We need a low motion platform that moves a load in heave, pitch and roll. The buyers are test labs that sway instruments, tanks and cabinets for hours on end, and small simulator rooms that put a seat on it. Expect 60 a year. These places have a technician with hand tools, but no crane and no three-phase supply. So it comes on a 1,200 x 1,200 mm pallet, weighs 160 kg at most, and runs from a 230 V, 16 A socket at 1.5 kW.

It carries 200 kg, centred, with the centre of gravity 400 mm above the mounting face. I want at least 180 mm of heave and 12 degrees of pitch and roll each way, though not all at once, and a full swing there and back in 3 seconds. Parked, the mounting face must be no higher than 350 mm, so a rider gets on without steps. Loads come on plates and frames of their own that people bolt or clamp down, so give them a flat top with an edge all round, 1,000 x 1,000 mm or more. It should stand free on a flat floor; if some uses need it bolted down, tell me which. The load mustn't sink when the power fails. Stopping follows EN 60204-1, and the attendant and the rider each need a stop within reach.

Aim for 7,000 euros to build, bought parts included. The maker is a general machining and sheet-metal shop. Jigs are fine, but dies and patterns won't pay back at this number, and their deburring trough takes nothing longer than 300 mm.

## Design

**1. Three legs, because only three motions are asked for**

Six legs would add surge, sway and yaw that nobody needs, and double the motors and drives, the dearest bought parts. The price aim rules them out.

Three upright electric cylinders are the other candidate. Under a 350 mm top with a 50 mm frame, 180 mm of stroke leaves 120 mm for nut, bearings and both joints. They would also need a separate guide against yaw and side loads. I use three identical cranks, 120 degrees apart, each lifting the frame through an upright link.

The knee hinge lies parallel to its crank shaft, so each link stays in its own upright plane. Three such planes locate the frame sideways and in yaw without a centre post. A ball joint on each link allows the tilt.

**2. Crank length from stroke, shaft height from the floor**

The balls stand on a 525 mm radius, 909 mm apart. Twelve degrees of roll needs 909 x sin 12° = 189 mm between two balls. The crank swings 35 degrees either side of level, but its lowest 7 degrees belong to the end stop and are run slowly. At full speed a 180 mm crank gives 180 x (sin 28° + sin 35°) = 188 mm, just short. I take 205 mm, which gives 214 mm.

Parked, the knee hangs 118 mm below the shaft. With a 22 mm nose radius and 7 mm of floor clearance, the shaft stands 147 mm up. The 247 mm link and 36 mm from ball to top face put the mounting face at 312 mm. So low a knee can crush a foot beside the machine: a fence must stand round it, with a gate switch in the stop loop.

**3. What one drive must hold**

I take 18 degrees as full tilt. The centre of gravity is 436 mm above the balls, so the low corner carries 1,962/3 x (1 + 2 x 436 x tan 18°/525) = 1,007 N. Frame and link add some 120 N. With the low crank 28 degrees down, that is 1,127 x 0.205 x cos 28° = 204 N m, and about 207 with the crank's own weight. Moving, I estimate 255 N m. A 3-second swing over the 63 degrees that are free for full speed peaks at 31.5 x 2π/3 = 66 degrees/s.

A 400 W servo gives 1.27 N m at 3,000 rpm. Through 189:1 that is 1.27 x 189 x 0.94 x 0.97 = 219 N m up to 95 degrees/s. I rate the axis at 215 N m, 300 peak and 180 degrees/s.

**4. The reduction is split, and its last stage sits in the bracket**

A compact 66 mm reducer is rated 60 N m and can't carry the crank. A single reducer for 215 N m is the simpler alternative, but the crank needs bearings and a housing here anyway. I put a 3.78:1 planetary stage inside them and buy only the 50:1 part, which then sees 59 N m rated and 82 at peak, against 60 and 110. The price is five gears and a toothed ring a leg of our own, still to be costed.

- The sun has 18 teeth, the four planets 16 and the ring 50, module 1.5, meshing over 18 mm. Each mesh carries 59/(4 x 0.0135) = 1,090 N. The sun floats on its spline, so the planets share the load.
- Sun and planets are case-hardened 16MnCr5. Their flank stress at peak is an estimated 1,280 MPa against about 1,300, so this needs an endurance test.
- The ring is cut in the 42CrMo4 drive bracket, which also holds two shaft bearings and the reducer's pilot. One part keeps them in line.
- The shaft's far end runs in a cover with 1 mm of play, tightened last, so the second bracket needs no precise position.

**5. Knee and ball joint**

The C45 crank arches over the end of the base, and a C45 fork straddles its nose. A 17 mm pin runs in two double-row bearings set apart in the nose, because the knee takes the leg's side moment. The top joint is a PTFE-lined M16 rod end, which needs no grease and tilts 15 degrees. It turns freely about its screw; across it, full travel asks arcsin(235/909) = 15.0 degrees, and a run-on to the upper buffer 15.4. The run-on is just over its rating, but its housing meets the bushes only at about 18 degrees. A shim under its nut sets the eye in line with the knee.

**6. Ends of travel**

Going down, the arm meets a hydraulic absorber 111 mm from the shaft; 14 mm of stroke there is 7 degrees. It takes 73 J against an estimated 60 J for a run-on at full speed, from speed and weight alone. A motor that still drives down at its peak adds 300 x 0.122 = 37 J: missed, 97 of 73. The drives' downward torque must be limited to less than 13/0.122 = 106 N m, or the absorber be larger. Going up, a sensor trips 1 degree past the range, and a polyurethane buffer stands 1 degree further. Both stops sit on one block.

**7. A square edge round a six-sided core**

Users clamp to a 1,150 mm square rim. Inside it, a hexagon and three corner boxes carry the load. The payload rests on 6.35 mm plates directly above the balls, so little of its weight has to bend the tubes. All the frame's tubes are one stock size, 50 x 25 x 2 mm, which saves cost.

**8. Standing free**

The base is a welded, three-armed box. Its feet are 400 mm wide, and its tipping edges lie about 402 mm from the middle. At full tilt the payload's centre moves 436 x sin 18° = 135 mm. A 3-second sway accelerates it by some 0.53 m/s², 830 mm up, which counts as 0.53/9.81 x 830 = 45 mm more, so it stays well inside.

A free frame corner overhangs its tipping edge by some 360 mm, however, and someone will step there. A 100 kg person brings 981 x 0.36 = 353 N m, against 1,413 x 0.40 = 565 from the empty machine's own weight. Feet 224 mm wide would save 3.6 kg, but put the edges only 327 mm out, and the machine at the point of tipping: 981 x 0.43 = 422 N m against 1,373 x 0.327 = 449. Even with half of machine and person, 1,197 N, on one foot's corner, 114 mm out from the skirt, the 9.53 mm plate sees only about 100 MPa.

The feet have 14 mm holes for M12 anchors. They are needed wherever people climb on, or the platform runs at full speed.

**9. Power, cables and stopping**

Drives and switchgear sit in a cabinet in the middle of the base. All motors stay on the base, so no power cable goes to the moving frame. Each motor has two leads, whose plugs don't fit each other. The braking resistor stands outside the rear wall, in the leaving air, under a guard. I expect it to reach 155 °C and the guard 60 °C.

The cabinet's stop button lies under the frame, so a socket takes the attendant's and rider's own stops. Both come in the box, on one forked lead: a housing with stop and reset for the attendant, on 5 m, and one with a stop for the rider, on 4 m. Each stop breaks both channels, which with the reset takes six of the socket's eight poles. The attendant's housing hangs outside the fence, and the rider's is strapped to the seat. The rider's branch leaves on the socket's side, between two legs, and is tied to the rim there, with a free loop. The balls travel 235 mm, but the rim lies 312 mm beyond the line through two of them, and the third is 787 mm from that line. So the loop must allow 235 x (1 + 2 x 312/787) = 421 mm. A stop ramps the cranks down in 0.25 s; torque and mains go off at 0.5 s (category 1). The motor brakes hold 2 x 189 = 378 N m at the crank.

**10. Making sixty a year**

- Tubes are sawn, and the rim's two halves bent; plate and sheet are laser cut and bent; frame, base and shell are welded. Nothing is cast or stamped.
- Cranks, forks, brackets and stop blocks are milled; shafts, pins and rings are turned; sun and planets are also hobbed. The ring's teeth are cut on a gear shaper, because the hole narrows behind them. Gear cutting and case-hardening must go out to a gear shop.
- The deck's seats are milled after welding, so weld distortion doesn't reach the legs.
- Most small plate pieces are tumbled. Deck, skirts, long walls, lid, lid ledge, mounting plate, resistor guard and feet exceed 300 mm, so their edges are brushed, on the lid ledge by a drawing note.

**11. Assembly and service**

1. Build each leg on the bench: planets, carrier, crank, bracket, reducer, motor, fork, rod end.
2. Fit the stop blocks to the base, then the legs, then the far brackets and covers.
3. Fit the pre-wired plate, lower the shell over it, plug in, and test the stop circuit.
4. Hold the links upright, lower the frame 6 mm aside, slide it home, and fit three sleeves and screws.
5. Store the encoder zeros and sweep the travel.

For service, four screws free the lid, and the resistor is reached from outside.

**12. Check against the brief**

- 200 kg at 400 mm: met standing, 207 of 215 N m, a thin margin. Friction helps to hold, and even without it the motor needs only 207/189 = 1.10 of its 1.27 N m. Moving, 255 of 300 N m at peak, and the motors' heat over hours of sway: to be tested. The life of knees and rod ends in such use has yet to be calculated.
- Heave 180 mm: met, 214 at full speed, 235 in all.
- Pitch and roll 12 degrees: met, about 15.8 and 13.6 at full speed.
- Swing in 3 s: met by calculation, 66 of 180 degrees/s.
- Parked height 350 mm: met, 312.
- Pallet, and edge of 1,000 mm: met, 1,150 square. The top has no fastening holes, though: loads are clamped, or bolted through holes drilled in the corner plates.
- 160 kg: not shown yet. The estimate of 144 leaves out the stops on their lead and the open points below; to be added up with them, and weighed.
- No crane: not shown. The frame comes off with three screws, but a way to get the rest off the pallet by hand has to be found.
- 230 V, 1.5 kW: the motors are rated 1,200 W together; total draw to be tested.
- Standing free: met for a fixed, centred load at sway speed. Missed for riders and for full speed, which need anchors.
- Load held on power failure: not safely met yet, and to be tested. The brakes hold it, 378 N m against 207, but a stop on brakes alone may put 6 to 8 kN on a knee bearing from sway speed and 10 to 16 from full speed, against a static rating of about 5.3. After any such stop the knee bearings must be inspected, and after one at full speed also the knee pins, the nose bearings and the cover seats. The knees need roller bearings rated above 16 kN static, because ball bearings that strong are at least 62 mm across, and the parked knee's centre is only 147 - 118 = 29 mm off the floor. Those other parts must be made strong enough for the same stop.
- EN 60204-1: a category 1 stop is provided, to be tested. From full speed it puts an estimated 4.8 kN on a knee bearing, close to the 5.3.
- Stops for attendant and rider: met once the parts list has them. Each has one on the lead in the box, and without that lead nothing runs.
- 7,000 euros: not costed. Parts and work must be priced before release. Three legs, one tube size and no cast or stamped parts serve it.

**13. Open points**

The model that follows doesn't show these yet:

- Stronger knees, nose bearings and cover seats: no release without them.
- The downward torque limit or larger absorber.
- The attendant's and rider's stops with their lead, which the parts list lacks too.
- Fence with its gate switch: missed, and no release without it. Its height and its distance from the frame have to be worked out, and the buyer has to say whether it comes with the machine. Its mass and price are in no sum yet.

design.py (build123d, millimetres) builds the pieces and their assembly, and ends with product, the parts list, where each made piece names the folder of its shop programs. Its other words: bodies: what moves as one, the first standing still; joins: how the copies of a body hold; joints: a tree, each at 0 in the pose drawn; stops: copies that meet at the end of a range; loops: pins that close a linkage; couples: gears, screws, belts and cables; followers: pushed along until they touch; cables: drawn only; order: each copy with the way it comes from, and how far; show: about six seconds of the product at work; carries: the load of its use; yearly: how many are made in a year; spec: the ratings, loads, sizes and flows of such a product; drives: what moves each axis; tools: tool points with their payload; tolerances: datums, sizes and fits that matter, by piece. Part 1 of 4:

FILE: design.py
"""Three-DOF crank motion platform: three servo cranks lift a tube frame through forked links (heave, pitch, roll)."""
from math import acos, atan2, cos, degrees, hypot, pi, radians, sin, sqrt, tan

from build123d import *


COS30 = cos(radians(30))
UP = (Align.CENTER, Align.CENTER, Align.MIN)
DOWN = (Align.CENTER, Align.CENTER, Align.MAX)
PITCH = {3: 0.5, 4: 0.7, 5: 0.8, 6: 1, 8: 1.25, 12: 1.75, 16: 2}
CLEAR = {3: 3.4, 4: 4.5, 5: 5.5, 6: 6.6, 8: 9}
COUNTERSINK = 2.24  # times the thread, for ISO 10642 heads
LEAD_IN = 0.5
EDGE_BREAK = 0.3  # on the cut edges of sheet and plate that is too large for the tumbler
DRILL_POINT = 140

# ---- Linkage. Each leg lies in an upright plane through the middle; its motor is on the leg's +y side.
LEGS = (0, 120, 240)
SIDES = (60, 180, 300)
AXIS_X, AXIS_Z = 357, 147
CRANK_R, PARKED = 205, 35  # parked, the crank hangs this many degrees below level
CRANK_SWING, CRANK_STOP = 70, 72  # from parked to as far above level, and to the upper buffer; at 90 the rod ends would bind in roll
KNEE_X, KNEE_Z = AXIS_X + CRANK_R * cos(radians(PARKED)), AXIS_Z - CRANK_R * sin(radians(PARKED))
FORK_TOP, SHIM_T, JAM_NUT_T, ROD_END_H = 172, 3, 8, 64
LINK = FORK_TOP + SHIM_T + JAM_NUT_T + ROD_END_H
BALL_Z = KNEE_Z + LINK

# ---- Top frame
TUBE_W, TUBE_H, TUBE_WALL, TUBE_R = 25, 50, 2, 2.5
BALL_DROP = 36  # top face to the ball's centre
FRAME_TOP = BALL_Z + BALL_DROP
TUBE_Z = FRAME_TOP - TUBE_H / 2
RIM_IN, RIM_STRAIGHT = 550, 1000
RIM_MID = RIM_IN + TUBE_W / 2
RIM_BEND_R = RIM_MID - RIM_STRAIGHT / 2
TRIANGLE_IN, BOX_IN, BOX_HALF = 270, 400, 95
BOX_START, BOX_SIDE_Y, BOX_ROOM = BOX_IN + TUBE_W, BOX_HALF - TUBE_W / 2, BOX_HALF - TUBE_W
ACCESS_D = 20
CORNER_PLATE_T = 6.35
LUG_T, LUG_HALF, LUG_R, LUG_Y, LUG_HOLE = 9.53, 20, 14, 19, 12.5
LUG_TOP = BALL_DROP - CORNER_PLATE_T
BALL_D, BALL_W, BALL_BORE = 28.6, 21, 16  # rod end to ISO 12240-4, series K
BALL_SPACER_D, BALL_SPACER_BORE, BALL_SPIGOT_D, BALL_SPIGOT_L = 18.5, 12.2, BALL_BORE - 0.04, 10
BALL_FLANGE, HEAD_RELIEF = (26, 2.5), 13.8  # the spacer's foot on its lug, and the sleeve's chamfer for the fillet under the screw's head
WELD_NUT = (19, 9.5)  # DIN 928 M12
SLEEVE_END, SLEEVE_HOLE = LUG_Y + LUG_T + 1, BALL_SPACER_D + 0.1

# ---- Fork and knee
FORK_HALF, FORK_GAP, FORK_T, FORK_FOOT = 60, 39, 44, 20
FORK_SHOULDER, FORK_CROWN, FORK_ARCH, FORK_ARCH_HALF, FORK_ARCH_FROM = 118, 27, 146, 16, 116
FORK_INNER_R, FORK_CHAMFER = 8.5, 1
FORK_WEB_FROM, FORK_WEB_T = 104, 22
STUD_L, STUD_IN, STUD_THREAD, STUD_DRILL = 60, 22, 26, 32
KNEE_BORE, KNEE_HEAD_BORE, KNEE_HEAD_T, KNEE_CAP_T = 17, 22, 3, 4.5
KNEE_PIN_D, KNEE_HEAD_D = KNEE_BORE - 0.02, KNEE_HEAD_BORE - 0.03
KNEE_PLAY, KNEE_END_GAP = 2, 1.5  # room between the dust collar and its leg, and between the pin and the cap
KNEE_SHOULDER = FORK_GAP - KNEE_PLAY
KNEE_PIN_L, KNEE_HEAD_L = KNEE_SHOULDER + FORK_HALF - KNEE_END_GAP, FORK_HALF + KNEE_HEAD_T - KNEE_SHOULDER
KNEE_THREAD, KNEE_DRILL, KNEE_CENTRE_D = 14, 18, 7
KNEE_BEARING_D, KNEE_BEARING_W, KNEE_LIP_D, KNEE_LIP = 35, 14, 31, 3  # 3003, double row
KNEE_SEAT_D = KNEE_BEARING_D - 0.02  # N7
CLIP_D, CLIP_GROOVE, CLIP_T, CLIP_RIM, CLIP_PLAY = 37, 1.6, 1.5, 3, 0.4  # DIN 472 circlip 35
SPACER_D, SPACER_BORE, DISTANCE_BORE, PILOT_PLAY = 22, 17.5, 23.5, 1  # each loose ring has a pilot that holds it in the pin's way
DISTANCE_D, OUTER_PILOT_L = KNEE_BEARING_D - 0.1, 8.5
COLLAR_D, COLLAR_T, COLLAR_GAP = 44, 5, 1

# ---- Crank: the arm lies along -x, and arches over the end of the base
HUB_R, HUB_HALF, ARM_FACE, NOSE_R = 44, 33, 23, 22
CRANK_RIDGE, CRANK_KNUCKLE, CRANK_BELLY, CRANK_INNER_R = (-15, 56), (-163, 60), 10, 12
HUB_FACE, HUB_BOSS_D, HUB_BORE = -4, 62, 50  # the hub lies beside the drive bracket's collar, and its boss holds the crank bearing's inner ring
SADDLE_R, SADDLE_ENDS = HUB_R + 1, (90, 212)  # between these angles the arm keeps its full width, and passes round the collar
SPUR_DROP, SPUR_TIP, SPUR_ROOT = 75, 7, 5  # the spur under the hub, as it stands at the upper buffer
INNER_BEARING_Z = ARM_FACE - KNEE_LIP - KNEE_BEARING_W
OUTER_BEARING_Z = -HUB_HALF + CLIP_RIM + CLIP_GROOVE + CLIP_PLAY
INNER_SPACER_L = INNER_BEARING_Z - OUTER_BEARING_Z - KNEE_BEARING_W
PAIR_BAND = 0.01  # inner spacer and distance ring are ground as a pair, so that the knee's two bearings are not braced against each other
OUTER_SPACER_L = FORK_GAP + OUTER_BEARING_Z
COLLAR_L = KNEE_SHOULDER - ARM_FACE + KNEE_LIP

# ---- Hub gear, along z from the crank's middle plane: the reducer turns the sun, four planets roll in a ring that is cut in the drive bracket, and their carrier is the crank's shaft
MODULE, PRESSURE_ANGLE, SUN_TEETH, PLANET_TEETH, THINNING = 1.5, 25, 18, 16, 0.05  # each tooth is this much thinner, for backlash
RING_TEETH = SUN_TEETH + 2 * PLANET_TEETH
PLANETS, PLANET_CIRCLE, RING_PILOT = (0, 90, 180, 270), MODULE * (SUN_TEETH + PLANET_TEETH), MODULE * (RING_TEETH - 2) - 0.2  # the hole in which the teeth are cut
HUB_RATIO, RING_TURN = 1 + RING_TEETH / SUN_TEETH, PARKED + 180 / RING_TEETH
GEAR_Z, GEAR_FACE, SUN_FACE, SUN_HUB_D, SUN_FLOAT, PLANET_W, PLANET_BOSS_D = 30, 18, 19, 22.5, 0.5, 21.4, 15
NEEDLE_D, NEEDLE_W, PLANET_PIN_D, PLANET_PIN_L, PLANET_PIN_THREAD = 12, 10, 8, 32, (5, 8)  # HK0810 on a dowel pin to ISO 8735, which is drawn out by its thread
PLANET_BORE, PLANET_PIN_SEAT_D = NEEDLE_D - 0.01, PLANET_PIN_D - 0.02
MAIN_BEARING, AXLE_BEARING, NOSE_BEARING = (80, 55, 13), (55, 30, 13), (52, 40, 7)  # 6911, 6006 and 6808: outside, bore, width
MAIN_BEARING_Z, AXLE_SHOULDER, NOSE_BEARING_Z = HUB_FACE + 1, -35, 47
MAIN_SEAT_D, AXLE_SEAT_D, NOSE_SEAT_D = (bearing[0] - 0.02 for bearing in (MAIN_BEARING, AXLE_BEARING, NOSE_BEARING))  # N7
JOURNAL_D, AXLE_D, NOSE_D = MAIN_BEARING[1] + 0.01, AXLE_BEARING[1] - 0.01, NOSE_BEARING[1] - 0.01  # k5, h6, h6
RING_START, NOSE_END = MAIN_BEARING_Z + MAIN_BEARING[2], NOSE_BEARING_Z + NOSE_BEARING[2]
CHIP_ROOM_D, CHIP_ROOM_L, BEARING_LIP_D, AXLE_SHOULDER_D = 83, 6, 49, 36  # the ring's teeth run out in the chip room
RING_END = NOSE_BEARING_Z - CHIP_ROOM_L
CAGE_D, CAGE_END, SUN_ROOM, SUN_FLOOR = 70, NOSE_BEARING_Z - 1, 32, 18
WINDOW_W, WINDOW_L, WINDOW_R, WINDOW_FLOOR = 31, 22, 5, 11
CRANK_SEAT_D, KEY_W, KEY_H, KEY_L, KEY_Z, KEY_FLOOR, KEYWAY_TO = HUB_BORE + 0.05, 14, 9, 25, -18.5, 19.5, 28.8  # the crank is pressed on, over a key to DIN 6885
SPLINE_D, SPLINE_MODULE, SPLINE_TEETH, SPLINE_L, SPLINE_PLAY, SHAFT_L = 16, 0.8, 18, 15, 0.06, 28  # DIN 5480 W16 x 0.8 x 30 x 18 on the reducer's shaft; the sun floats on it

# ---- Base
DECK_TOP, DECK_T, FOOT_T, SKIRT_T = 63, 9.53, 9.53, 4.76
SKIRT_H, SKIRT_R, SKIRT_BEND = DECK_TOP - DECK_T - FOOT_T, 5, 30
BASE_SIDE, ARM_HALF, ARM_END, ARM_TIP = 216, 72, 472, 493
ARM_ROOT = 2 * (BASE_SIDE - ARM_HALF * COS30)
FOOT_X, FOOT_HALF, FOOT_R = (398, 493), (160, 200), (8, 22)  # the outer corners put the tipping edges 402 from the middle
ANCHOR_X, ANCHOR_Y, ANCHOR_D = 471, 87, 14  # for the site's M12 anchors
SEAT_FROM, SEAT_DEPTH = 286, 0.5  # the arms' ends are milled flat after welding
SEAT_Z = DECK_TOP - SEAT_DEPTH
HEEL_Z = AXIS_Z - HUB_R
SENSOR_AT, SENSOR_L, SENSOR_GAP = (402, 18), 50, 2.5  # the home sensor looks up at the parked crank, and its lead runs under the deck
LIMIT_X, LIMIT_Z = 379, 78  # the limit sensor looks at the spur's side, and switches 1 degree short of the buffer
BUSH_AT, BUSH_D, BUSH_BORE, BUSH_RIM = (LIMIT_X, 61), 8, 5, (11, 1.5)  # takes its lead under the deck
DECK_GLANDS, DECK_GLAND_H = ((212, 45), (212, 66)), 20
FINE_PITCH = {8: 1, 12: 1.5, 20: 1.5}

# ---- End stops, on a dowelled block between the brackets
BLOCK_X, BLOCK_L, BLOCK_H, BLOCK_HALF = 418, 48, 37.5, 34
BLOCK_SCREW_X, BLOCK_DOWEL_X, BLOCK_HOLES_Y, BLOCK_SEAT, BLOCK_HEAD_ROOM, BLOCK_DOWEL_DEPTH = 24, 8, 25, 10, 14, 14
ABSORBER_ARM, ABSORBER_D, ABSORBER_L, ABSORBER_NOSE, PLUNGER_D = 111, 20, 84, 8, 6  # it stands square to the parked arm, this far along it; its nose stands this far out of the block
ABSORBER_STROKE, ABSORBER_RESERVE, ABSORBER_NUT, REST_PAD_T = 15, 1, (30, 6), 5  # the pad on the nut takes the crank before the stroke is used up
PISTON_D, PISTON_Z = 12, (-27, -21)  # as the parked crank holds it
REST_RISE = ABSORBER_NUT[1] + REST_PAD_T
SLOT_X, SLOT_SIZE = 430, (35, 23)  # the absorber's way through the deck
BUFFER_D, BUFFER_L, BUFFER_Y, BUFFER_RISE, BUFFER_STUD = 30, 40, -18, 22.5, 8  # on the block's back, where the spur meets it

# ---- Brackets: origin on the crank axis in the inner face, x outward along the leg, y up
BRACKET_Y, BRACKET_T, BRACKET_R, BRACKET_BOSS, BOSS_R = 35, 15, 48, 10, 47
BRACKET_FOOT, BRACKET_TOE, BRACKET_TOE_H = SEAT_Z - AXIS_Z, 110, 20
BRACKET_W, PAD_H, PAD_R, TOE_R = ARM_HALF - BRACKET_Y, 16, 6.5, 10
PADS, PAD_HOLE_Z = ((-70, -26), (70, BRACKET_TOE)), 26.5
PAD_SCREWS = ((-61, 9), (-61, PAD_HOLE_Z), (98, PAD_HOLE_Z))
PAD_DOWELS, DOWEL_D, DOWEL_L = (-37, 82), 6, 20  # under the drive bracket only
DOWEL_SEAT_D, DOWEL_HOLE = DOWEL_D - 0.02, DOWEL_D + 0.2  # tight in the deck
COVER_D, COVER_T, COVER_RECESS, COVER_PCD = 92, 4, (46, 3), 78
COVER_HUB_D, COVER_FLOAT = 64, 1  # the cover's hub and screws have this much play, so it finds its place on the axle
COVER_Z = BRACKET_Y + BRACKET_T
COVER_HUB_L, COVER_BORE, AXLE_END = COVER_Z + AXLE_SHOULDER, AXLE_BEARING[1] + 1, -COVER_Z - COVER_T

# ---- Drive train, along +z from the crank's middle plane
REDUCER_Z, REDUCER_L, REDUCER_SQ, REDUCER_FLANGE, REDUCER_PCD, REDUCER_PILOT = BRACKET_Y + BRACKET_T + BRACKET_BOSS, 40, 66, 8, 74, 56
REDUCER_RATIO, REDUCER_PILOT_L, REDUCER_TAIL_L = 50, 3, 16  # the tail holds the first stage, and is the adapter's pilot
PILOT_FLOOR, SHAFT_SHOULDER = REDUCER_Z - REDUCER_PILOT_L - 1, NOSE_END
SHAFT_END = SHAFT_SHOULDER - SHAFT_L
ADAPTER_Z, ADAPTER_L, ADAPTER_SQ = REDUCER_Z + REDUCER_L, 56, 64
ADAPTER_FOOT_D, ADAPTER_FOOT_L, ADAPTER_NECK_D, ADAPTER_FLANGE_D, ADAPTER_FLANGE_L = 76, 16, 52, 85, 12
ADAPTER_PCD, ADAPTER_SCREWS_FROM = 61, 62
ADAPTER_BORE, ADAPTER_THREAD, ADAPTER_HEAD_ROOM = 44, 12, 7.5
CLAMP_X, CLAMP_SEAT, CLAMP_Z, CLAMP_HOLE = 9.7, 3.5, 36, 8
MOTOR_Z, MOTOR_SQ, MOTOR_FLANGE, MOTOR_BODY, MOTOR_L = ADAPTER_Z + ADAPTER_L, 62, 8, 86, 115
MOTOR_PILOT, MOTOR_PILOT_DEPTH, MOTOR_PCD, MOTOR_SHAFT, MOTOR_SHAFT_L = 50, 4, 70, 14, 30  # standard 60 mm servo flange
POWER_GLAND_Z, ENCODER_GLAND_Z, MOTOR_GLAND_X = 72, 100, 42
MOTOR_BELLS, MOTOR_SEAM = (11, 80), 0.6
MOTOR_LABEL_D, CAP_SCREW_AT = 28, (32, 8.5)  # the cap's screws: along a diagonal, and to each side of it
PLUG_SIZES, PLUG_BACK = {"power": (14, 36), "encoder": (11, 28)}, 70  # in-line plugs that don't fit each other, and how far they hang from the bend at the gland

# ---- Cabinet
SHEET_T, SHEET_R, SHEET_K = 1.52, 1.52, 0.38
CABINET_LONG, CABINET_SHORT, CREASE_Z, CABINET_TOP, LEAN = 194, 285, 102, 253, 19
TOP_IN = (CABINET_TOP - CREASE_Z) * tan(radians(LEAN))  # how far the walls lean in
TOP_FLANGE, LID_GAP, LEDGE_OUT, LEDGE_IN = 9, 1.5, 3, 17
EAR_W, EAR_L, CLINCH_HOLE = 10, 27, 4.2  # the ledge's ears, which take the lid's screws
LID_T = 1.9
TAB_END, TAB_W, TAB_T, TAB_SCREW = 194, 50, 4.76, 203  # the cabinet's feet; their screws lie under the lid's opening
HANDLES, HANDLE_L, HANDLE_W, HANDLE_T, HANDLE_CUP, HANDLE_SCREWS = (-77, 154), 86, 52, 2, (62, 30, 11), (74, 40)
HANDLE_STEP = (68, 36, 0.8)
LID_SCREWS, HANDLE_NUTS = ([(x + end * way * HANDLE_SCREWS[0] / 2, side * HANDLE_SCREWS[1] / 2) for x, way in zip(HANDLES, (-1, 1)) for side in (1, -1)] for end in (1, -1))  # each handle's outer screws hold the lid down
BUTTONS, BUTTON_Z, BUTTON_D = [-97 + 53 * k for k in range(4)], 211, 16
CONTROL_Z, STOP_X, REMOTE_X, ROCKER_X, INLET_X, HOST_X = 168, -82, -38, 10, 85, 145
ROUND_MOUNT, ROCKER_CUT, INLET_CUT, INLET_SCREWS = 22, (28, 22), (33, 25), 44
RATING_X, RATING_Z, RATING_SIZE, RATING_RIVETS, RIVET_D = 137, 222, (86, 45, 0.76), (78, 37), 2
RIVET_GRIP = RATING_SIZE[2] + SHEET_T
GLAND_X, GLAND_Z, GLAND_D, GLAND_H, GLAND_IN = -178, 137, 25, 16, 10
VENT_Z, VENT_SQ, VENT_D, FAN_SQ, FAN_T, FAN_SCREWS = 173, 120, 88, 92, 25, 82.5
VENT_THREAD, PANEL_PLAY = 9, 0.3

# ---- Braking resistor: outside the rear wall, in the air that leaves the cabinet, under a slotted guard; x across the wall, y up its slope
RESISTOR_AT, RESISTOR_SIZE, RESISTOR_SCREWS, RESISTOR_LEAD_Z = (13, 46), (240, 60, 30), (253, 44), 26
STANDOFF_D, STANDOFF_L, GUARD_NUT_HOLE = 7.1, 16, 5.4
RESISTOR_RISE, RESISTOR_GLANDS = STANDOFF_L - SHEET_T, ((162, 30), (162, 62))
GUARD_AT, GUARD_SIZE, GUARD_EAR, GUARD_SCREWS = (26, 46), (303, 86, 60), 16, (322, 56)
SLOT_W, SLOT_PITCH, OUTLET_SLOTS, GUARD_SLOTS = 6, 10, (23, 68), (27, 60)  # count and length

# ---- Inside the cabinet
PLATE_LONG, PLATE_SHORT, PLATE_T, PLATE_RISE = 186, 190, 4.76, 6
PLATE_TOP = DECK_TOP + PLATE_RISE + PLATE_T
PLATE_POSTS = [(178 * cos(radians(a)), 178 * sin(radians(a))) for a in LEGS]
DRIVES_X, DRIVES_Y, DRIVE_SIZE, DRIVE_SCREWS = (30, -90, -30), -25, (50, 156, 126), ((15, 84), (-15, -84))
DRIVE_PORTS = {name: 66 - 22 * k for k, name in enumerate(("can", "encoder", "control", "bus", "chopper", "mains", "motor"))}
SOCKET_H, HOOD = 8, (14, 18, 20)  # every socket carries an angled plug, whose leads leave level, 32 under the lid
DRIVE_PORT_Z = PLATE_TOP + DRIVE_SIZE[2] + SOCKET_H + 11
RAIL_X, DIN_RAIL_L, DIN_RAIL_H, DIN_SCREWS = 110, 170, 7.5, (-78, 78)
SUPPLY, CONTACTOR, BREAKER, RELAY = (40, 90, 80, 92, 1), (45, 78, 60, 80, 1), (36, 82, 45, 68, 1), (22.5, 98, 80, 100, 2)  # width, length, height of the shoulders, height, rows of terminals
SUPPLY_Y, CONTACTOR_Y, BREAKER_Y, RELAY_Y, TERMINAL_PITCH = 30, -13, -54, 62, 12
FILTER_AT, FILTER_SCREWS = (-36, -141), 76
EARTH_AT, EARTH_SCREWS = (81, -97), 34
FILTER_H, EARTH_H = 32, 10
EARTH_STUD_L, EARTH_LUG_L, EARTH_LUG_T = 12, 17, 0.8
BOARD_AT, BOARD_SIZE, BOARD_T, BOARD_RISE, BOARD_SCREWS, BOARD_HOLE = (-58, 102), (120, 68), 1.6, 40, (112, 60), 3.2  # all of it lies under the lid's opening
BOARD_TOP = PLATE_TOP + BOARD_RISE + BOARD_T
BOARD_PLUGS = {"supply": (46, 28), "stop": (34, 28), "thermostat": (22, 28), "contactor": (10, 28), "fan": (-26, 28), "host": (-42, 28),
               "sensor A": (43, -28), "sensor C": (29, -28), "sensor B": (15, -28), "can": (-14, -28), "buttons": (-38, -28)}


def on_circle(d, start=45, count=4):
    return [(d / 2 * cos(radians(start + k * 360 / count)), d / 2 * sin(radians(start + k * 360 / count))) for k in range(count)]


def corners(length, width):
    return [(sx * length / 2, sy * width / 2) for sx, sy in ((1, 1), (-1, 1), (-1, -1), (1, -1))]


def turned_by(point, angle):
    x, y = point
    return x * cos(radians(angle)) - y * sin(radians(angle)), x * sin(radians(angle)) + y * cos(radians(angle))


def half_side(own, other):
    """Half the length of a side of a cut triangle, from its own and its neighbours' distance to the middle."""
    return (other - own / 2) / COS30


def cut_triangle(long, short):
    return [turned_by((short, way * half_side(short, long)), a) for a in LEGS for way in (-1, 1)]


def touch(point, centre, r, way):
    """Where a line from the point touches the circle; way picks the side."""
    dx, dy = point[0] - centre[0], point[1] - centre[1]
    a = atan2(dy, dx) + way * acos(r / hypot(dx, dy))
    return centre[0] + r * cos(a), centre[1] + r * sin(a)


def section(points):
    """Half section (radius, z) of a round piece."""
    with BuildSketch(Plane.XZ) as half:
        Polygon(*points, align=None)
    return half.sketch


def round_part(points):
    with BuildPart() as part:
        revolve(section(points), Axis.Z)
    return part.part


def ring(outer, bore, z0, z1, edge=0.0):
    r, b = outer / 2, bore / 2
    if not edge:
        return [(b, z0), (r, z0), (r, z1), (b, z1)]
    return [(b, z0), (r - edge, z0), (r, z0 + edge), (r, z1 - edge), (r - edge, z1), (b, z1)]


def blind_thread(d, thread, drilled):
    """A tapped hole from z = 0 down, with its core hole and the drill's point."""
    core = (d - PITCH[d]) / 2
    return round_part([(0, 0), (0, -drilled - core / tan(radians(DRILL_POINT / 2))), (core, -drilled), (core, -thread), (d / 2, -thread), (d / 2, 0)])


# ================================================================ Top frame
def tube_section(plane):
    with BuildSketch(plane) as tube:
        RectangleRounded(TUBE_W, TUBE_H, TUBE_R)
        RectangleRounded(TUBE_W - 2 * TUBE_WALL, TUBE_H - 2 * TUBE_WALL, TUBE_R - TUBE_WALL, mode=Mode.SUBTRACT)
    return tube.sketch


def frame_tube(start, end, start_mitre=0, end_mitre=0, access=False):
    """A sawn tube along x; access: the hole through which the top joint's screw goes in."""
    a, b = TUBE_W * tan(radians(start_mitre)), TUBE_W * tan(radians(end_mitre))
    with BuildPart() as tube:
        extrude(tube_section(Plane.YZ.offset(start - TUBE_W)), end - start + 2 * TUBE_W)
        with BuildSketch():
            Polygon((start - a, -TUBE_W), (end - b, -TUBE_W), (end + b, TUBE_W), (start + a, TUBE_W), align=None)
        extrude(amount=TUBE_H, both=True, mode=Mode.INTERSECT)
        if access:
            with Locations((KNEE_X, 0, BALL_Z - TUBE_Z)):
                Cylinder(ACCESS_D / 2, 2 * TUBE_W, rotation=(90, 0, 0), mode=Mode.SUBTRACT)
    return tube.part


TRIANGLE_MID, BOX_MID = TRIANGLE_IN + TUBE_W / 2, BOX_IN + TUBE_W / 2
TRIANGLE_HALF, BOX_END_HALF = half_side(TRIANGLE_MID, BOX_MID), half_side(BOX_MID, TRIANGLE_MID)
LONG_BOX_END, SHORT_BOX_END = (RIM_IN + BOX_SIDE_Y / 2) / COS30, (RIM_IN - BOX_SIDE_Y / 2) / COS30
TUBES = {  # start, end, mitre at the start, mitre at the end, access hole
    "triangle_side": (-TRIANGLE_HALF, TRIANGLE_HALF, 30, -30, False),
    "box_end": (-BOX_END_HALF, BOX_END_HALF, 30, -30, False),
    "middle_box_side": (BOX_START, RIM_IN, 0, 0, True),
    "rear_long_box_side": (BOX_START, LONG_BOX_END, 0, 30, True),
    "rear_short_box_side": (BOX_START, SHORT_BOX_END, 0, 30, True),
    "front_long_box_side": (BOX_START, LONG_BOX_END, 0, -30, True),
    "front_short_box_side": (BOX_START, SHORT_BOX_END, 0, -30, True),
    "diagonal_brace": (TRIANGLE_IN + TUBE_W, RIM_IN / COS30, 0, -30, False),
    "cross_brace": (TRIANGLE_IN + TUBE_W, RIM_IN, 0, 0, False),
}


def make_triangle_side():
    return frame_tube(*TUBES["triangle_side"])


def make_box_end():
    return frame_tube(*TUBES["box_end"])


def make_middle_box_side():
    return frame_tube(*TUBES["middle_box_side"])


def make_rear_long_box_side():
    return frame_tube(*TUBES["rear_long_box_side"])


def make_rear_short_box_side():
    return frame_tube(*TUBES["rear_short_box_side"])


def make_front_long_box_side():
    return frame_tube(*TUBES["front_long_box_side"])


def make_front_short_box_side():
    return frame_tube(*TUBES["front_short_box_side"])


def make_diagonal_brace():
    return frame_tube(*TUBES["diagonal_brace"])


def make_cross_brace():
    return frame_tube(*TUBES["cross_brace"])


def make_rim_half():
    with BuildPart() as rim:
        with BuildLine() as path:
            FilletPolyline((0, -RIM_MID), (RIM_MID, -RIM_MID), (RIM_MID, RIM_MID), (0, RIM_MID), radius=RIM_BEND_R)
        sweep(tube_section(Plane.YZ.shift_origin((0, -RIM_MID, 0))), path.line)
    return rim.part


def corner_plate(right, left):
    with BuildPart() as plate:
        with BuildSketch():
            Polygon((BOX_START, -BOX_ROOM), (right, -BOX_ROOM), (left, BOX_ROOM), (BOX_START, BOX_ROOM), align=None)
        extrude(amount=CORNER_PLATE_T)
    return plate.part


def make_middle_corner_plate():
    return corner_plate(RIM_IN, RIM_IN)


def make_side_corner_plate():
    return corner_plate((RIM_IN - BOX_ROOM / 2) / COS30, (RIM_IN + BOX_ROOM / 2) / COS30)


def lug_plate(hole):
    x, y = touch((LUG_HALF, LUG_TOP), (0, 0), LUG_R, -1)
    with BuildPart() as lug:
        with BuildSketch():
            with BuildLine():
                Polyline((x, y), (LUG_HALF, LUG_TOP), (-LUG_HALF, LUG_TOP), (-x, y))
                ThreePointArc((-x, y), (0, -LUG_R), (x, y))
            make_face()
            Circle(hole / 2, mode=Mode.SUBTRACT)
        extrude(amount=LUG_T)
    return lug.part


def make_joint_lug():
    return lug_plate(LUG_HOLE)


def make_sleeve_lug():
    return lug_plate(SLEEVE_HOLE)


def ball_bush(end, foot):
    """Hardened stepped sleeve: it brings the ball's bore down to the M12 screw, and leaves the rod end room to tilt. foot: the half section of its outer end."""
    bore, spigot = BALL_SPACER_BORE / 2, BALL_SPIGOT_D / 2
    return round_part([*[(r, z + BALL_W / 2 - end) for r, z in foot], (BALL_SPACER_D / 2, 0), (spigot, 0), (spigot, BALL_SPIGOT_L - LEAD_IN), (spigot - LEAD_IN, BALL_SPIGOT_L), (bore, BALL_SPIGOT_L)])


def make_ball_spacer():
    """Its flange spreads the screw's force on the lug. Retaining compound keeps it in the ball while the frame goes on."""
    flange, thickness = BALL_FLANGE[0] / 2, BALL_FLANGE[1]
    return ball_bush(LUG_Y, [(BALL_SPACER_BORE / 2, 0), (flange - LEAD_IN, 0), (flange, LEAD_IN), (flange, thickness), (BALL_SPACER_D / 2, thickness)])


def make_ball_sleeve():
    """It slides through its lug."""
    bore, relief, r = BALL_SPACER_BORE / 2, HEAD_RELIEF / 2, BALL_SPACER_D / 2
    return ball_bush(SLEEVE_END, [(bore, relief - bore), (relief, 0), (r - LEAD_IN, 0), (r, LEAD_IN)])


def make_rod_end():
    """Housing of the female rod end: origin at the ball's centre, the eye along x."""
    with BuildPart() as housing:
        Cylinder(21, 15, rotation=(0, 90, 0))
        revolve(section([(0, -ROD_END_H), (13, -ROD_END_H), (13.5, 0.5 - ROD_END_H), (13.5, 8 - ROD_END_H), (11, 10 - ROD_END_H), (11, -27), (7, -17), (0, -17)]), Axis.Z)
        Sphere(BALL_D / 2 + 0.03, rotation=(0, 90, 0), mode=Mode.SUBTRACT)
        with Locations((0, 0, -ROD_END_H)):
            Cylinder(8, 30, align=UP, mode=Mode.SUBTRACT)
    return housing.part


def make_rod_end_ball():
    with BuildPart() as ball:
        Sphere(BALL_D / 2)
        Box(2 * BALL_D, 2 * BALL_D, BALL_W, mode=Mode.INTERSECT)
        Cylinder(BALL_BORE / 2, BALL_W, mode=Mode.SUBTRACT)
    return ball.part


# ================================================================ Fork and knee
def fork_outline(through=False):
    """The outline of the faces, or that of the middle plane."""
    outer = [(FORK_HALF, -FORK_FOOT), (FORK_HALF, FORK_SHOULDER), (FORK_CROWN, FORK_TOP)]
    inner = [*([(FORK_GAP, FORK_WEB_FROM)] if through else [(FORK_ARCH_HALF, FORK_ARCH), (FORK_GAP, FORK_ARCH_FROM)]), (FORK_GAP, -FORK_FOOT)]
    with BuildSketch() as outline:
        Polygon(*outer, *[(-x, y) for x, y in outer[::-1] + inner[::-1]], *inner, align=None)
        fillet([v for v in outline.vertices() if any(hypot(abs(v.X) - x, v.Y - y) < 0.01 for x, y in inner[:-1])], FORK_INNER_R)
    return outline.sketch


def make_fork():
    """Origin on the knee pin, which lies along x; y up."""
    with BuildPart() as fork:
        extrude(fork_outline(), FORK_T / 2, both=True)
        faces = fork.faces().sort_by(Axis.Z)
        chamfer(faces[0].edges() + faces[-1].edges(), FORK_CHAMFER)
        extrude(fork_outline(through=True), FORK_WEB_T / 2, both=True)  # a web closes the arch
        for face, bore in ((Plane.YZ, KNEE_HEAD_BORE), (Plane.ZY, KNEE_BORE)):
            with Locations(face.offset(FORK_HALF)):
                CounterSinkHole(bore / 2, bore / 2 + LEAD_IN, FORK_HALF, 90)
        with Locations(Plane.ZX.offset(FORK_TOP)):
            add(blind_thread(16, STUD_THREAD, STUD_DRILL), mode=Mode.SUBTRACT)
    return fork.part


def make_knee_pin():
    """Origin on the shoulder. The long head slides through its leg."""
    r, head = KNEE_PIN_D / 2, KNEE_HEAD_D / 2
    with BuildPart() as pin:
        revolve(section([(0, -KNEE_HEAD_L), (head - 1, -KNEE_HEAD_L), (head, 1 - KNEE_HEAD_L), (head, 0), (r, 0), (r, KNEE_PIN_L - 1.5), (r - 1.5, KNEE_PIN_L), (0, KNEE_PIN_L)]), Axis.Z)
        with Locations((0, 0, KNEE_PIN_L)):
            add(blind_thread(6, KNEE_THREAD, KNEE_DRILL), mode=Mode.SUBTRACT)
            CounterSinkHole(2, KNEE_CENTRE_D / 2, 3, 60)  # centre hole
    return pin.part


def make_knee_cap():
    with BuildPart() as cap:
        revolve(section([(0, 0), (KNEE_HEAD_BORE / 2, 0), (KNEE_HEAD_BORE / 2, KNEE_CAP_T - 1), (KNEE_HEAD_BORE / 2 - 1, KNEE_CAP_T), (0, KNEE_CAP_T)]), Axis.Z)
        with Locations((0, 0, KNEE_CAP_T)):
            CounterSinkHole(CLEAR[6] / 2, COUNTERSINK * 6 / 2, KNEE_CAP_T, 90)  # ISO 10642 M6
    return cap.part


def make_inner_spacer():
    return round_part(ring(SPACER_D, SPACER_BORE, 0, INNER_SPACER_L, 0.3))


def make_distance_ring():
    """Between the outer rings, and ground to one length with the inner spacer, which it centres"""
    return round_part(ring(DISTANCE_D, DISTANCE_BORE, 0, INNER_SPACER_L, 0.3))


def make_outer_spacer():
    """Its pilot lies in the mouth of the crank's bore."""
    bore, r, pilot = SPACER_BORE / 2, SPACER_D / 2, (KNEE_BEARING_D - PILOT_PLAY) / 2
    return round_part([(bore, 0), (pilot - LEAD_IN, 0), (pilot, LEAD_IN), (pilot, OUTER_PILOT_L - LEAD_IN), (pilot - LEAD_IN, OUTER_PILOT_L), (r, OUTER_PILOT_L), (r, OUTER_SPACER_L), (bore, OUTER_SPACER_L)])


def make_dust_collar():
    """Spacer with a disc that shields the knee bearing, and a pilot in the crank's lip."""
    r, pilot, disc, z = SPACER_D / 2, (KNEE_LIP_D - PILOT_PLAY) / 2, COLLAR_D / 2, KNEE_LIP + COLLAR_GAP
    return round_part([(SPACER_BORE / 2, 0), (r, 0), (r, LEAD_IN), (pilot - LEAD_IN, LEAD_IN), (pilot, 2 * LEAD_IN), (pilot, z), (disc, z), (disc, z + COLLAR_T - LEAD_IN), (disc - LEAD_IN, z + COLLAR_T),
                       (r, z + COLLAR_T), (r, COLLAR_L - 0.3), (r - 0.3, COLLAR_L), (SPACER_BORE / 2, COLLAR_L)])


def make_circlip():
    with BuildPart() as clip:
        with BuildSketch():
            Circle(CLIP_D / 2)
            Circle(CLIP_D / 2 - 3.4, mode=Mode.SUBTRACT)
            with Locations((CLIP_D / 2, 0)):
                Rectangle(12, 9, mode=Mode.SUBTRACT)
        extrude(amount=CLIP_T)
    return clip.part


# ================================================================ Hub gear
def polar(r, angle):
    return r * cos(angle), r * sin(angle)


def flank(teeth, module, pressure_angle, thickness, inner, outer):
    """(radius, angle from the tooth's middle) along an involute flank; inside the base circle it is radial."""
    pitch_r, involute = module * teeth / 2, lambda a: tan(a) - a
    base, half = pitch_r * cos(radians(pressure_angle)), thickness / (2 * pitch_r) + involute(radians(pressure_angle))
    start = max(base, inner)
    curve = [(r, half - involute(acos(base / r))) for r in (start + (outer - start) * (k / 4) ** 1.5 for k in range(5))]
    return [(inner, half)] * (inner < base) + curve


def toothed_outline(teeth, side, root, tip):
    """A tooth stands on +x; arcs through the root and tip radii join the flanks."""
    step = 2 * pi / teeth
    with BuildSketch() as outline:
        with BuildLine():
            for middle in (k * step for k in range(teeth)):
                rising, falling = ([polar(r, middle + way * a) for r, a in side] for way in (-1, 1))
                for points in (rising, falling):
                    Spline(*points[-5:])
                    if len(points) > 5:
                        Line(*points[:2])
                ThreePointArc(rising[-1], polar(tip, middle), falling[-1])
                ThreePointArc(falling[0], polar(root, middle + step / 2), polar(side[0][0], middle + step - side[0][1]))
        make_face()
    return outline.sketch


def gear_outline(teeth, inside=False):
    """inside: the outline of a ring's gaps. The roots are round."""
    pitch_r = MODULE * teeth / 2
    side = flank(teeth, MODULE, PRESSURE_ANGLE, pi * MODULE / 2 + (THINNING if inside else -THINNING), pitch_r - MODULE, pitch_r + MODULE)
    root, tip = (pitch_r - MODULE, pitch_r + 1.25 * MODULE) if inside else (pitch_r - 1.25 * MODULE, pitch_r + MODULE)
    return toothed_outline(teeth, side, root, tip)


def ring_outline():
    return Rot(0, 0, RING_TURN) * gear_outline(RING_TEETH, inside=True)


SPLINE_BORE, SPLINE_ROOT_D = SPLINE_D - 2 * SPLINE_MODULE, SPLINE_D - 2.4 * SPLINE_MODULE
SPLINE_PILOT = SPLINE_BORE - 0.1


def spline_outline(hub=False):
    """DIN 5480: the shaft's teeth, or the hub's gaps."""
    shift = (SPLINE_D - SPLINE_MODULE * (SPLINE_TEETH + 1.1)) / 2
    thickness = pi * SPLINE_MODULE / 2 + 2 * shift * tan(radians(30)) + SPLINE_PLAY * hub
    root, tip = (SPLINE_BORE / 2, SPLINE_D / 2) if hub else (SPLINE_ROOT_D / 2, SPLINE_D / 2 - 0.1 * SPLINE_MODULE)
    return toothed_outline(SPLINE_TEETH, flank(SPLINE_TEETH, SPLINE_MODULE, 30, thickness, root, tip), root, tip)


def gear_rim(teeth, face):
    """The teeth, about z = 0; their ends are chamfered, to slide into mesh."""
    with BuildPart() as rim:
        extrude(gear_outline(teeth), face / 2, both=True)
        tip = MODULE * (teeth + 2) / 2
        for way in (-1, 1):
            revolve(section([(r, way * z) for r, z in ((tip - LEAD_IN, face / 2), (tip + 1, face / 2 - LEAD_IN - 1), (tip + 1, face / 2))][::way]), Axis.Z, mode=Mode.SUBTRACT)
    return rim.part


def chamfered_bore(d, z0, z1):
    r = d / 2
    return section([(0, z0), (r + LEAD_IN, z0), (r, z0 + LEAD_IN), (r, z1 - LEAD_IN), (r + LEAD_IN, z1), (0, z1)])


def make_planet_gear():
    """Origin in its middle; the bosses run against the carrier's cheeks."""
    with BuildPart() as planet:
        add(gear_rim(PLANET_TEETH, GEAR_FACE))
        Cylinder(PLANET_BOSS_D / 2, PLANET_W)
        fillet([edge for edge in planet.edges(Select.LAST).filter_by(GeomType.CIRCLE) if abs(edge.center().Z) < PLANET_W / 2 - 0.1 and abs(edge.radius - PLANET_BOSS_D / 2) < 0.01], LEAD_IN)
        revolve(chamfered_bore(PLANET_BORE, -PLANET_W / 2, PLANET_W / 2), Axis.Z, mode=Mode.SUBTRACT)
    return planet.part


SUN_START, SUN_END = SUN_FLOOR + SUN_FLOAT - GEAR_Z, SHAFT_SHOULDER - SUN_FLOAT - GEAR_Z


def make_sun_gear():
    """Origin in the middle of its teeth. It has no bearing: the planets centre it, and so share the load. The spline drives it from right under the teeth, so it doesn't wind up."""
    with BuildPart() as sun:
        add(gear_rim(SUN_TEETH, SUN_FACE))
        revolve(section(ring(SUN_HUB_D, 0, SUN_START, SUN_END)), Axis.Z)
        revolve(chamfered_bore(SPLINE_PILOT, SUN_START, SUN_END), Axis.Z, mode=Mode.SUBTRACT)
        extrude(spline_outline(hub=True), SUN_END, both=True, mode=Mode.SUBTRACT)
    return sun.part


def window_outline():
    """A planet's window, as seen from +x."""
    with BuildSketch(Plane.YZ.offset(WINDOW_FLOOR)) as window:
        with Locations((0, GEAR_Z)):
            RectangleRounded(WINDOW_W, WINDOW_L, WINDOW_R)
    return window.sketch


def key_outline():
    with BuildSketch(Plane.YZ.offset(KEY_FLOOR)) as key:
        with Locations((0, KEY_Z)):
            SlotOverall(KEY_L, KEY_W, rotation=90)
    return key.sketch


def make_key():
    with BuildPart() as key:
        extrude(key_outline(), KEY_H)
    return key.part


def step_up(d, z, edge=LEAD_IN):
    """(diameter, z) of a shaft's step that begins at z, with its chamfer."""
    return [(d - 2 * edge, z), (d, z + edge)]


CARRIER_OUTSIDE = [*step_up(AXLE_D, AXLE_END, 1), (AXLE_D, AXLE_SHOULDER), (AXLE_SHOULDER_D, AXLE_SHOULDER), (AXLE_SHOULDER_D, -HUB_HALF), *step_up(CRANK_SEAT_D, -HUB_HALF, 1), (CRANK_SEAT_D, MAIN_BEARING_Z + LEAD_IN),
                   *step_up(JOURNAL_D, MAIN_BEARING_Z + LEAD_IN), (JOURNAL_D, RING_START), (HUB_BOSS_D, RING_START), (HUB_BOSS_D, RING_START + 1), *step_up(CAGE_D, RING_START + 1)]
CARRIER_NOSE = [(CAGE_D, CAGE_END - LEAD_IN), (CAGE_D - 2 * LEAD_IN, CAGE_END), (NOSE_D, CAGE_END), (NOSE_D, NOSE_END - 1), (NOSE_D - 2, NOSE_END)]
PLANET_PIN_DRILL = PLANET_PIN_L + 1


def drill_point(d):
    return d / 2 / tan(radians(DRILL_POINT / 2))


def make_planet_carrier():
    """The crank's shaft. Its cage runs between two bearings in the drive bracket, and the axle's end in a third in the bearing cover. The nose bearing lies over the pins' ends."""
    pin = PLANET_PIN_SEAT_D / 2
    half = [(0, AXLE_END), *CARRIER_OUTSIDE, *CARRIER_NOSE, (SUN_ROOM + 2 * LEAD_IN, NOSE_END), (SUN_ROOM, NOSE_END - LEAD_IN), (SUN_ROOM, SUN_FLOOR), (0, SUN_FLOOR)]
    with BuildPart() as carrier:
        revolve(section([(d / 2, z) for d, z in half]), Axis.Z)
        for angle in PLANETS:
            extrude(Rot(0, 0, angle) * window_outline(), CAGE_D / 2, mode=Mode.SUBTRACT)
        with Locations((0, 0, CAGE_END)), PolarLocations(PLANET_CIRCLE / 2, len(PLANETS)):
            add(round_part([(0, 0), (0, -PLANET_PIN_DRILL - drill_point(PLANET_PIN_D)), (pin, -PLANET_PIN_DRILL), (pin, 0)]), mode=Mode.SUBTRACT)
        extrude(key_outline(), KEY_H, mode=Mode.SUBTRACT)
    return carrier.part


def make_planet_pin():
    with BuildPart() as pin:
        revolve(section(ring(PLANET_PIN_D, 0, -PLANET_PIN_L, 0, 0.6)), Axis.Z)
        Cylinder(PLANET_PIN_THREAD[0] / 2, PLANET_PIN_THREAD[1], align=DOWN, mode=Mode.SUBTRACT)
    return pin.part


def outer_ring(outside, bore, width):
    return round_part(ring(outside, (outside + bore) / 2 + 0.3, 0, width, 0.3))


def inner_ring(outside, bore, width):
    return round_part(ring((outside + bore) / 2 - 0.3, bore, 0, width))

# ================================================================ Crank and its brackets
def crank_outline():
    """The facet under the hub is level when parked, and the arm beyond it lies on the rest pad. The spur swings forward as the crank rises, and meets the buffer."""
    nose = (-CRANK_R, 0)
    heel = turned_by((0, -HUB_R), -PARKED)
    belly = (heel[0] - (CRANK_BELLY - heel[1]) / tan(radians(PARKED)), CRANK_BELLY)
    throat = (-CRANK_R + sqrt(NOSE_R**2 - CRANK_BELLY**2) + 10, CRANK_BELLY)
    back, front, chin = touch(CRANK_RIDGE, (0, 0), HUB_R, -1), touch(CRANK_KNUCKLE, nose, NOSE_R, 1), touch(throat, nose, NOSE_R, -1)
    face, on_hub = AXIS_X - BLOCK_X + BUFFER_L, lambda x: (x, -sqrt(HUB_R**2 - x**2))
    spur = [turned_by(p, CRANK_STOP - PARKED) for p in (on_hub(face), (face, -SPUR_DROP), (face + SPUR_TIP, -SPUR_DROP), on_hub(SPUR_ROOT))]
    with BuildSketch() as outline:
        with BuildLine():
            RadiusArc(heel, spur[0], -HUB_R)
            Polyline(*spur)
            ThreePointArc(spur[-1], (HUB_R, 0), back)
            Polyline(back, CRANK_RIDGE, CRANK_KNUCKLE, front)
            ThreePointArc(front, (-CRANK_R - NOSE_R, 0), chin)
            Polyline(chin, throat, belly, heel)
        make_face()
        fillet([v for v in outline.vertices() if any(hypot(v.X - x, v.Y - y) < 0.01 for x, y in (throat, belly, spur[0], spur[-1]))], CRANK_INNER_R)
    return outline.sketch


def arm_outline():
    """What lies beside the drive bracket's collar."""
    with BuildSketch() as outline:
        add(crank_outline())
        Polygon((0, 0), *[polar(3 * CRANK_R, radians(a)) for a in (SADDLE_ENDS[0], 180, SADDLE_ENDS[1])], align=None, mode=Mode.INTERSECT)
        Circle(SADDLE_R, mode=Mode.SUBTRACT)
    return outline.sketch


def make_crank():
    seat, lip, groove = KNEE_SEAT_D / 2, ARM_FACE - KNEE_LIP, CLIP_RIM - HUB_HALF
    with BuildPart() as crank:
        extrude(Plane.XY.offset(-HUB_HALF) * crank_outline(), HUB_HALF + HUB_FACE, dir=(0, 0, 1))
        extrude(Plane.XY.offset(HUB_FACE) * arm_outline(), ARM_FACE - HUB_FACE, dir=(0, 0, 1))
        # Boss, bore and keyway for the planet carrier
        with Locations((0, 0, HUB_FACE)):
            Cylinder(HUB_BOSS_D / 2, MAIN_BEARING_Z - HUB_FACE, align=UP)
        revolve(chamfered_bore(HUB_BORE, -HUB_HALF, MAIN_BEARING_Z), Axis.Z, mode=Mode.SUBTRACT)
        Box(KEYWAY_TO, KEY_W, 2 * HUB_HALF, align=(Align.MIN, Align.CENTER, Align.CENTER), mode=Mode.SUBTRACT)
        # Seat of the knee bearings, between a lip and a circlip
        with Locations((-CRANK_R, 0)):
            add(round_part([(0, -HUB_HALF), (seat + LEAD_IN, -HUB_HALF), (seat, LEAD_IN - HUB_HALF), (seat, groove), (CLIP_D / 2, groove), (CLIP_D / 2, groove + CLIP_GROOVE), (seat, groove + CLIP_GROOVE),
                            (seat, lip), (KNEE_LIP_D / 2, lip), (KNEE_LIP_D / 2, ARM_FACE), (0, ARM_FACE)]), mode=Mode.SUBTRACT)
    return crank.part


def bracket_outline(hand):
    """hand: 1 for the bearing bracket, -1 for the drive bracket, its mirror image."""
    toe, heel, pad = (BRACKET_TOE, BRACKET_FOOT + BRACKET_TOE_H), PADS[0][0], BRACKET_FOOT + PAD_H
    slope = touch(toe, (0, 0), BRACKET_R, 1)
    with BuildSketch() as outline:
        with BuildLine():
            Polyline(*[(hand * x, y) for x, y in ((-BRACKET_R, 0), (-BRACKET_R, pad), (heel, pad), (heel, BRACKET_FOOT), (BRACKET_TOE, BRACKET_FOOT), toe, slope)])
            ThreePointArc((hand * slope[0], slope[1]), (0, BRACKET_R), (-hand * BRACKET_R, 0))
        make_face()
        fillet([v for v in outline.vertices() if hypot(v.X + hand * BRACKET_R, v.Y - pad) < 0.01], PAD_R)
    return outline.sketch


def pad_outlines(hand):
    with BuildSketch() as pads:
        for a, b in PADS:
            with Locations((hand * (a + b) / 2, BRACKET_FOOT + PAD_H / 2)):
                Rectangle(b - a, PAD_H)
    return pads.sketch


def bracket_blank(hand):
    with BuildPart() as blank:
        extrude(bracket_outline(hand), BRACKET_T, dir=(0, 0, 1))
        extrude(pad_outlines(hand), BRACKET_W)
        fillet([edge for edge in blank.edges().filter_by(Axis.Y).group_by(Axis.Z)[-1] if hand * edge.center().X > 0], TOE_R)
        with Locations(*[(hand * x, BRACKET_FOOT + PAD_H / 2, z) for x, z in PAD_SCREWS]):
            Cylinder(CLEAR[8] / 2, PAD_H, rotation=(90, 0, 0), mode=Mode.SUBTRACT)
    return blank.part


def make_bearing_bracket():
    """It has no dowels: it is pushed in until the cover's bearing meets the axle's shoulder, and is then screwed down."""
    bore = (COVER_HUB_D + COVER_FLOAT) / 2
    with BuildPart() as bracket:
        add(bracket_blank(1))
        with Locations((0, 0, BRACKET_T)):
            CounterSinkHole(bore, bore + LEAD_IN, BRACKET_T, 90)
        with Locations(*on_circle(COVER_PCD, 0)):
            Hole(5 / 2)  # M5
    return bracket.part


GEAR_HOUSING = [(MAIN_SEAT_D + 2 * LEAD_IN, MAIN_BEARING_Z), (MAIN_SEAT_D, MAIN_BEARING_Z + LEAD_IN), (MAIN_SEAT_D, RING_START), (RING_PILOT, RING_START), (RING_PILOT, RING_END), (CHIP_ROOM_D, RING_END), (CHIP_ROOM_D, NOSE_BEARING_Z),
                (NOSE_SEAT_D + 2 * LEAD_IN, NOSE_BEARING_Z), (NOSE_SEAT_D, NOSE_BEARING_Z + LEAD_IN), (NOSE_SEAT_D, NOSE_END), (BEARING_LIP_D, NOSE_END), (BEARING_LIP_D, PILOT_FLOOR),
                (REDUCER_PILOT, PILOT_FLOOR), (REDUCER_PILOT, REDUCER_Z - LEAD_IN), (REDUCER_PILOT + 2 * LEAD_IN, REDUCER_Z)]  # diameter, z from the crank's middle plane


def make_drive_bracket():
    """Bracket and gear housing in one: a collar toward the crank holds the crank bearing and the ring's teeth, and the round boss takes the reducer."""
    with BuildPart() as bracket:
        add(bracket_blank(-1))
        Cylinder(HUB_R, BRACKET_Y - MAIN_BEARING_Z, align=DOWN)
        with Locations((0, 0, BRACKET_T)):
            Cylinder(BOSS_R, BRACKET_BOSS, align=UP)
        chamfer(bracket.edges().filter_by(GeomType.CIRCLE).filter_by_position(Axis.Z, REDUCER_Z - BRACKET_Y - 0.1, REDUCER_Z - BRACKET_Y + 0.1), 1)
        # Bearing seats, ring and threads
        revolve(section([(d / 2, z - BRACKET_Y) for d, z in [(0, MAIN_BEARING_Z), *GEAR_HOUSING, (0, REDUCER_Z)]]), Axis.Z, mode=Mode.SUBTRACT)
        extrude(Plane.XY.offset(RING_START - BRACKET_Y) * ring_outline(), RING_END - RING_START, dir=(0, 0, 1), mode=Mode.SUBTRACT)
        with Locations(*[(x, y, REDUCER_Z - BRACKET_Y) for x, y in on_circle(REDUCER_PCD)]):
            Cylinder(8 / 2, REDUCER_Z - NOSE_BEARING_Z, align=DOWN, mode=Mode.SUBTRACT)  # M8
        with Locations((AXIS_X - LIMIT_X, LIMIT_Z - AXIS_Z)):
            Cylinder(8 / 2, BRACKET_T, align=UP, mode=Mode.SUBTRACT)  # M8 x 1
        with Locations(*[Plane((-x, BRACKET_FOOT, PAD_HOLE_Z), z_dir=(0, -1, 0)) for x in PAD_DOWELS]):
            CounterSinkHole(DOWEL_HOLE / 2, DOWEL_HOLE / 2 + LEAD_IN, PAD_H, 90)
    return bracket.part


COVER_INSIDE = [(AXLE_SEAT_D + 2 * LEAD_IN, 0), (AXLE_SEAT_D, LEAD_IN), (AXLE_SEAT_D, AXLE_BEARING[2]), (BEARING_LIP_D, AXLE_BEARING[2]), (BEARING_LIP_D, AXLE_BEARING[2] + 1), (COVER_BORE, AXLE_BEARING[2] + 1)]  # diameter, depth


def make_bearing_cover():
    """Its hub holds the axle's bearing. Its screws are tightened last, when it has found its place on the axle."""
    hub, rim, (recess, depth) = COVER_HUB_D / 2, COVER_D / 2, COVER_RECESS
    with BuildPart() as cover:
        revolve(section([(hub - LEAD_IN, -COVER_HUB_L), (hub, LEAD_IN - COVER_HUB_L), (hub, 0), (rim, 0), (rim, COVER_T - LEAD_IN), (rim - LEAD_IN, COVER_T),
                         (recess / 2 + 1, COVER_T), (recess / 2, COVER_T - 1), (recess / 2, COVER_T - depth), (COVER_BORE / 2, COVER_T - depth), *[(d / 2, z - COVER_HUB_L) for d, z in COVER_INSIDE[::-1]]]), Axis.Z)
        with Locations(*on_circle(COVER_PCD, 0)):
            Hole((5 + COVER_FLOAT) / 2)
    return cover.part


# ================================================================ End stops and sensors
REST_POINT = Vector(AXIS_X - BLOCK_X, AXIS_Z - SEAT_Z) + turned_by((ABSORBER_ARM, CRANK_BELLY - REST_RISE), -PARKED)
ABSORBER_SEAT = Plane(REST_POINT, x_dir=(*turned_by((1, 0), -PARKED), 0), z_dir=(*turned_by((0, 1), -PARKED), 0))
BUFFER_SEAT = Plane((0, BUFFER_RISE, -BUFFER_Y), z_dir=(-1, 0, 0))
BUFFER_THREAD, BUFFER_DRILL = BUFFER_STUD + 2.5, BUFFER_STUD + 5


def block_outline():
    """Its slope lies along the parked arm."""
    slope = tan(radians(PARKED))
    with BuildSketch() as outline:
        Polygon((0, 0), (BLOCK_L, 0), (BLOCK_L, REST_POINT.Y - (BLOCK_L - REST_POINT.X) * slope), (REST_POINT.X - (BLOCK_H - REST_POINT.Y) / slope, BLOCK_H), (0, BLOCK_H), align=None)
    return outline.sketch


def make_stop_block():
    """Origin at the foot of its back: x outward along the leg, y up."""
    dowel = DOWEL_HOLE / 2
    with BuildPart() as block:
        extrude(block_outline(), BLOCK_HALF, both=True)
        with Locations(ABSORBER_SEAT):
            Cylinder(ABSORBER_D / 2, BLOCK_L, align=DOWN, mode=Mode.SUBTRACT)  # M20 x 1.5
        with Locations(BUFFER_SEAT):
            add(blind_thread(8, BUFFER_THREAD, BUFFER_DRILL), mode=Mode.SUBTRACT)
        for z in (-BLOCK_HOLES_Y, BLOCK_HOLES_Y):
            with Locations(Plane((BLOCK_SCREW_X, BLOCK_H, z), z_dir=(0, 1, 0))):
                CounterBoreHole(CLEAR[8] / 2, BLOCK_HEAD_ROOM / 2, BLOCK_H - BLOCK_SEAT, BLOCK_H)
            with Locations(Plane((BLOCK_DOWEL_X, 0, z), z_dir=(0, 1, 0))):
                add(round_part([(0, 0), (dowel + LEAD_IN, 0), (dowel, LEAD_IN), (dowel, BLOCK_DOWEL_DEPTH), (0, BLOCK_DOWEL_DEPTH + drill_point(DOWEL_HOLE))]), mode=Mode.SUBTRACT)
    return block.part


def make_absorber_body():
    """Origin where it leaves the block."""
    r, end, rod, bore = ABSORBER_D / 2, ABSORBER_NOSE - ABSORBER_L, PLUNGER_D / 2 + 0.03, PISTON_D / 2 + 0.03
    low, high = PISTON_Z[0] - ABSORBER_RESERVE, PISTON_Z[1] + ABSORBER_STROKE - ABSORBER_RESERVE
    return round_part([(0, end), (r - 1, end), (r, end + 1), (r, ABSORBER_NOSE - 1), (r - 1, ABSORBER_NOSE), (rod, ABSORBER_NOSE), (rod, high), (bore, high), (bore, low), (0, low)])


def make_absorber_plunger():
    rod, piston = PLUNGER_D / 2, PISTON_D / 2
    return round_part([(0, PISTON_Z[0]), (piston, PISTON_Z[0]), (piston, PISTON_Z[1]), (rod, PISTON_Z[1]), (rod, REST_RISE - LEAD_IN), (rod - LEAD_IN, REST_RISE), (0, REST_RISE)])


def make_buffer():
    r = BUFFER_D / 2
    return round_part([(0, -BUFFER_STUD), (8 / 2, -BUFFER_STUD), (8 / 2, 0), (r, 0), (r, BUFFER_L - 2), (r - 2, BUFFER_L), (0, BUFFER_L)])


def make_sensor():
    with BuildPart() as sensor:
        Cylinder(4, SENSOR_L - 2, align=UP)
        Cylinder(3, SENSOR_L, align=UP)
    return sensor.part


def make_cable_bush():
    bore, r, rim = BUSH_BORE / 2, BUSH_D / 2, BUSH_RIM[0] / 2
    return round_part([(bore, SEAT_DEPTH - DECK_T), (r, SEAT_DEPTH - DECK_T), (r, 0), (rim, 0), (rim, BUSH_RIM[1]), (bore, BUSH_RIM[1])])
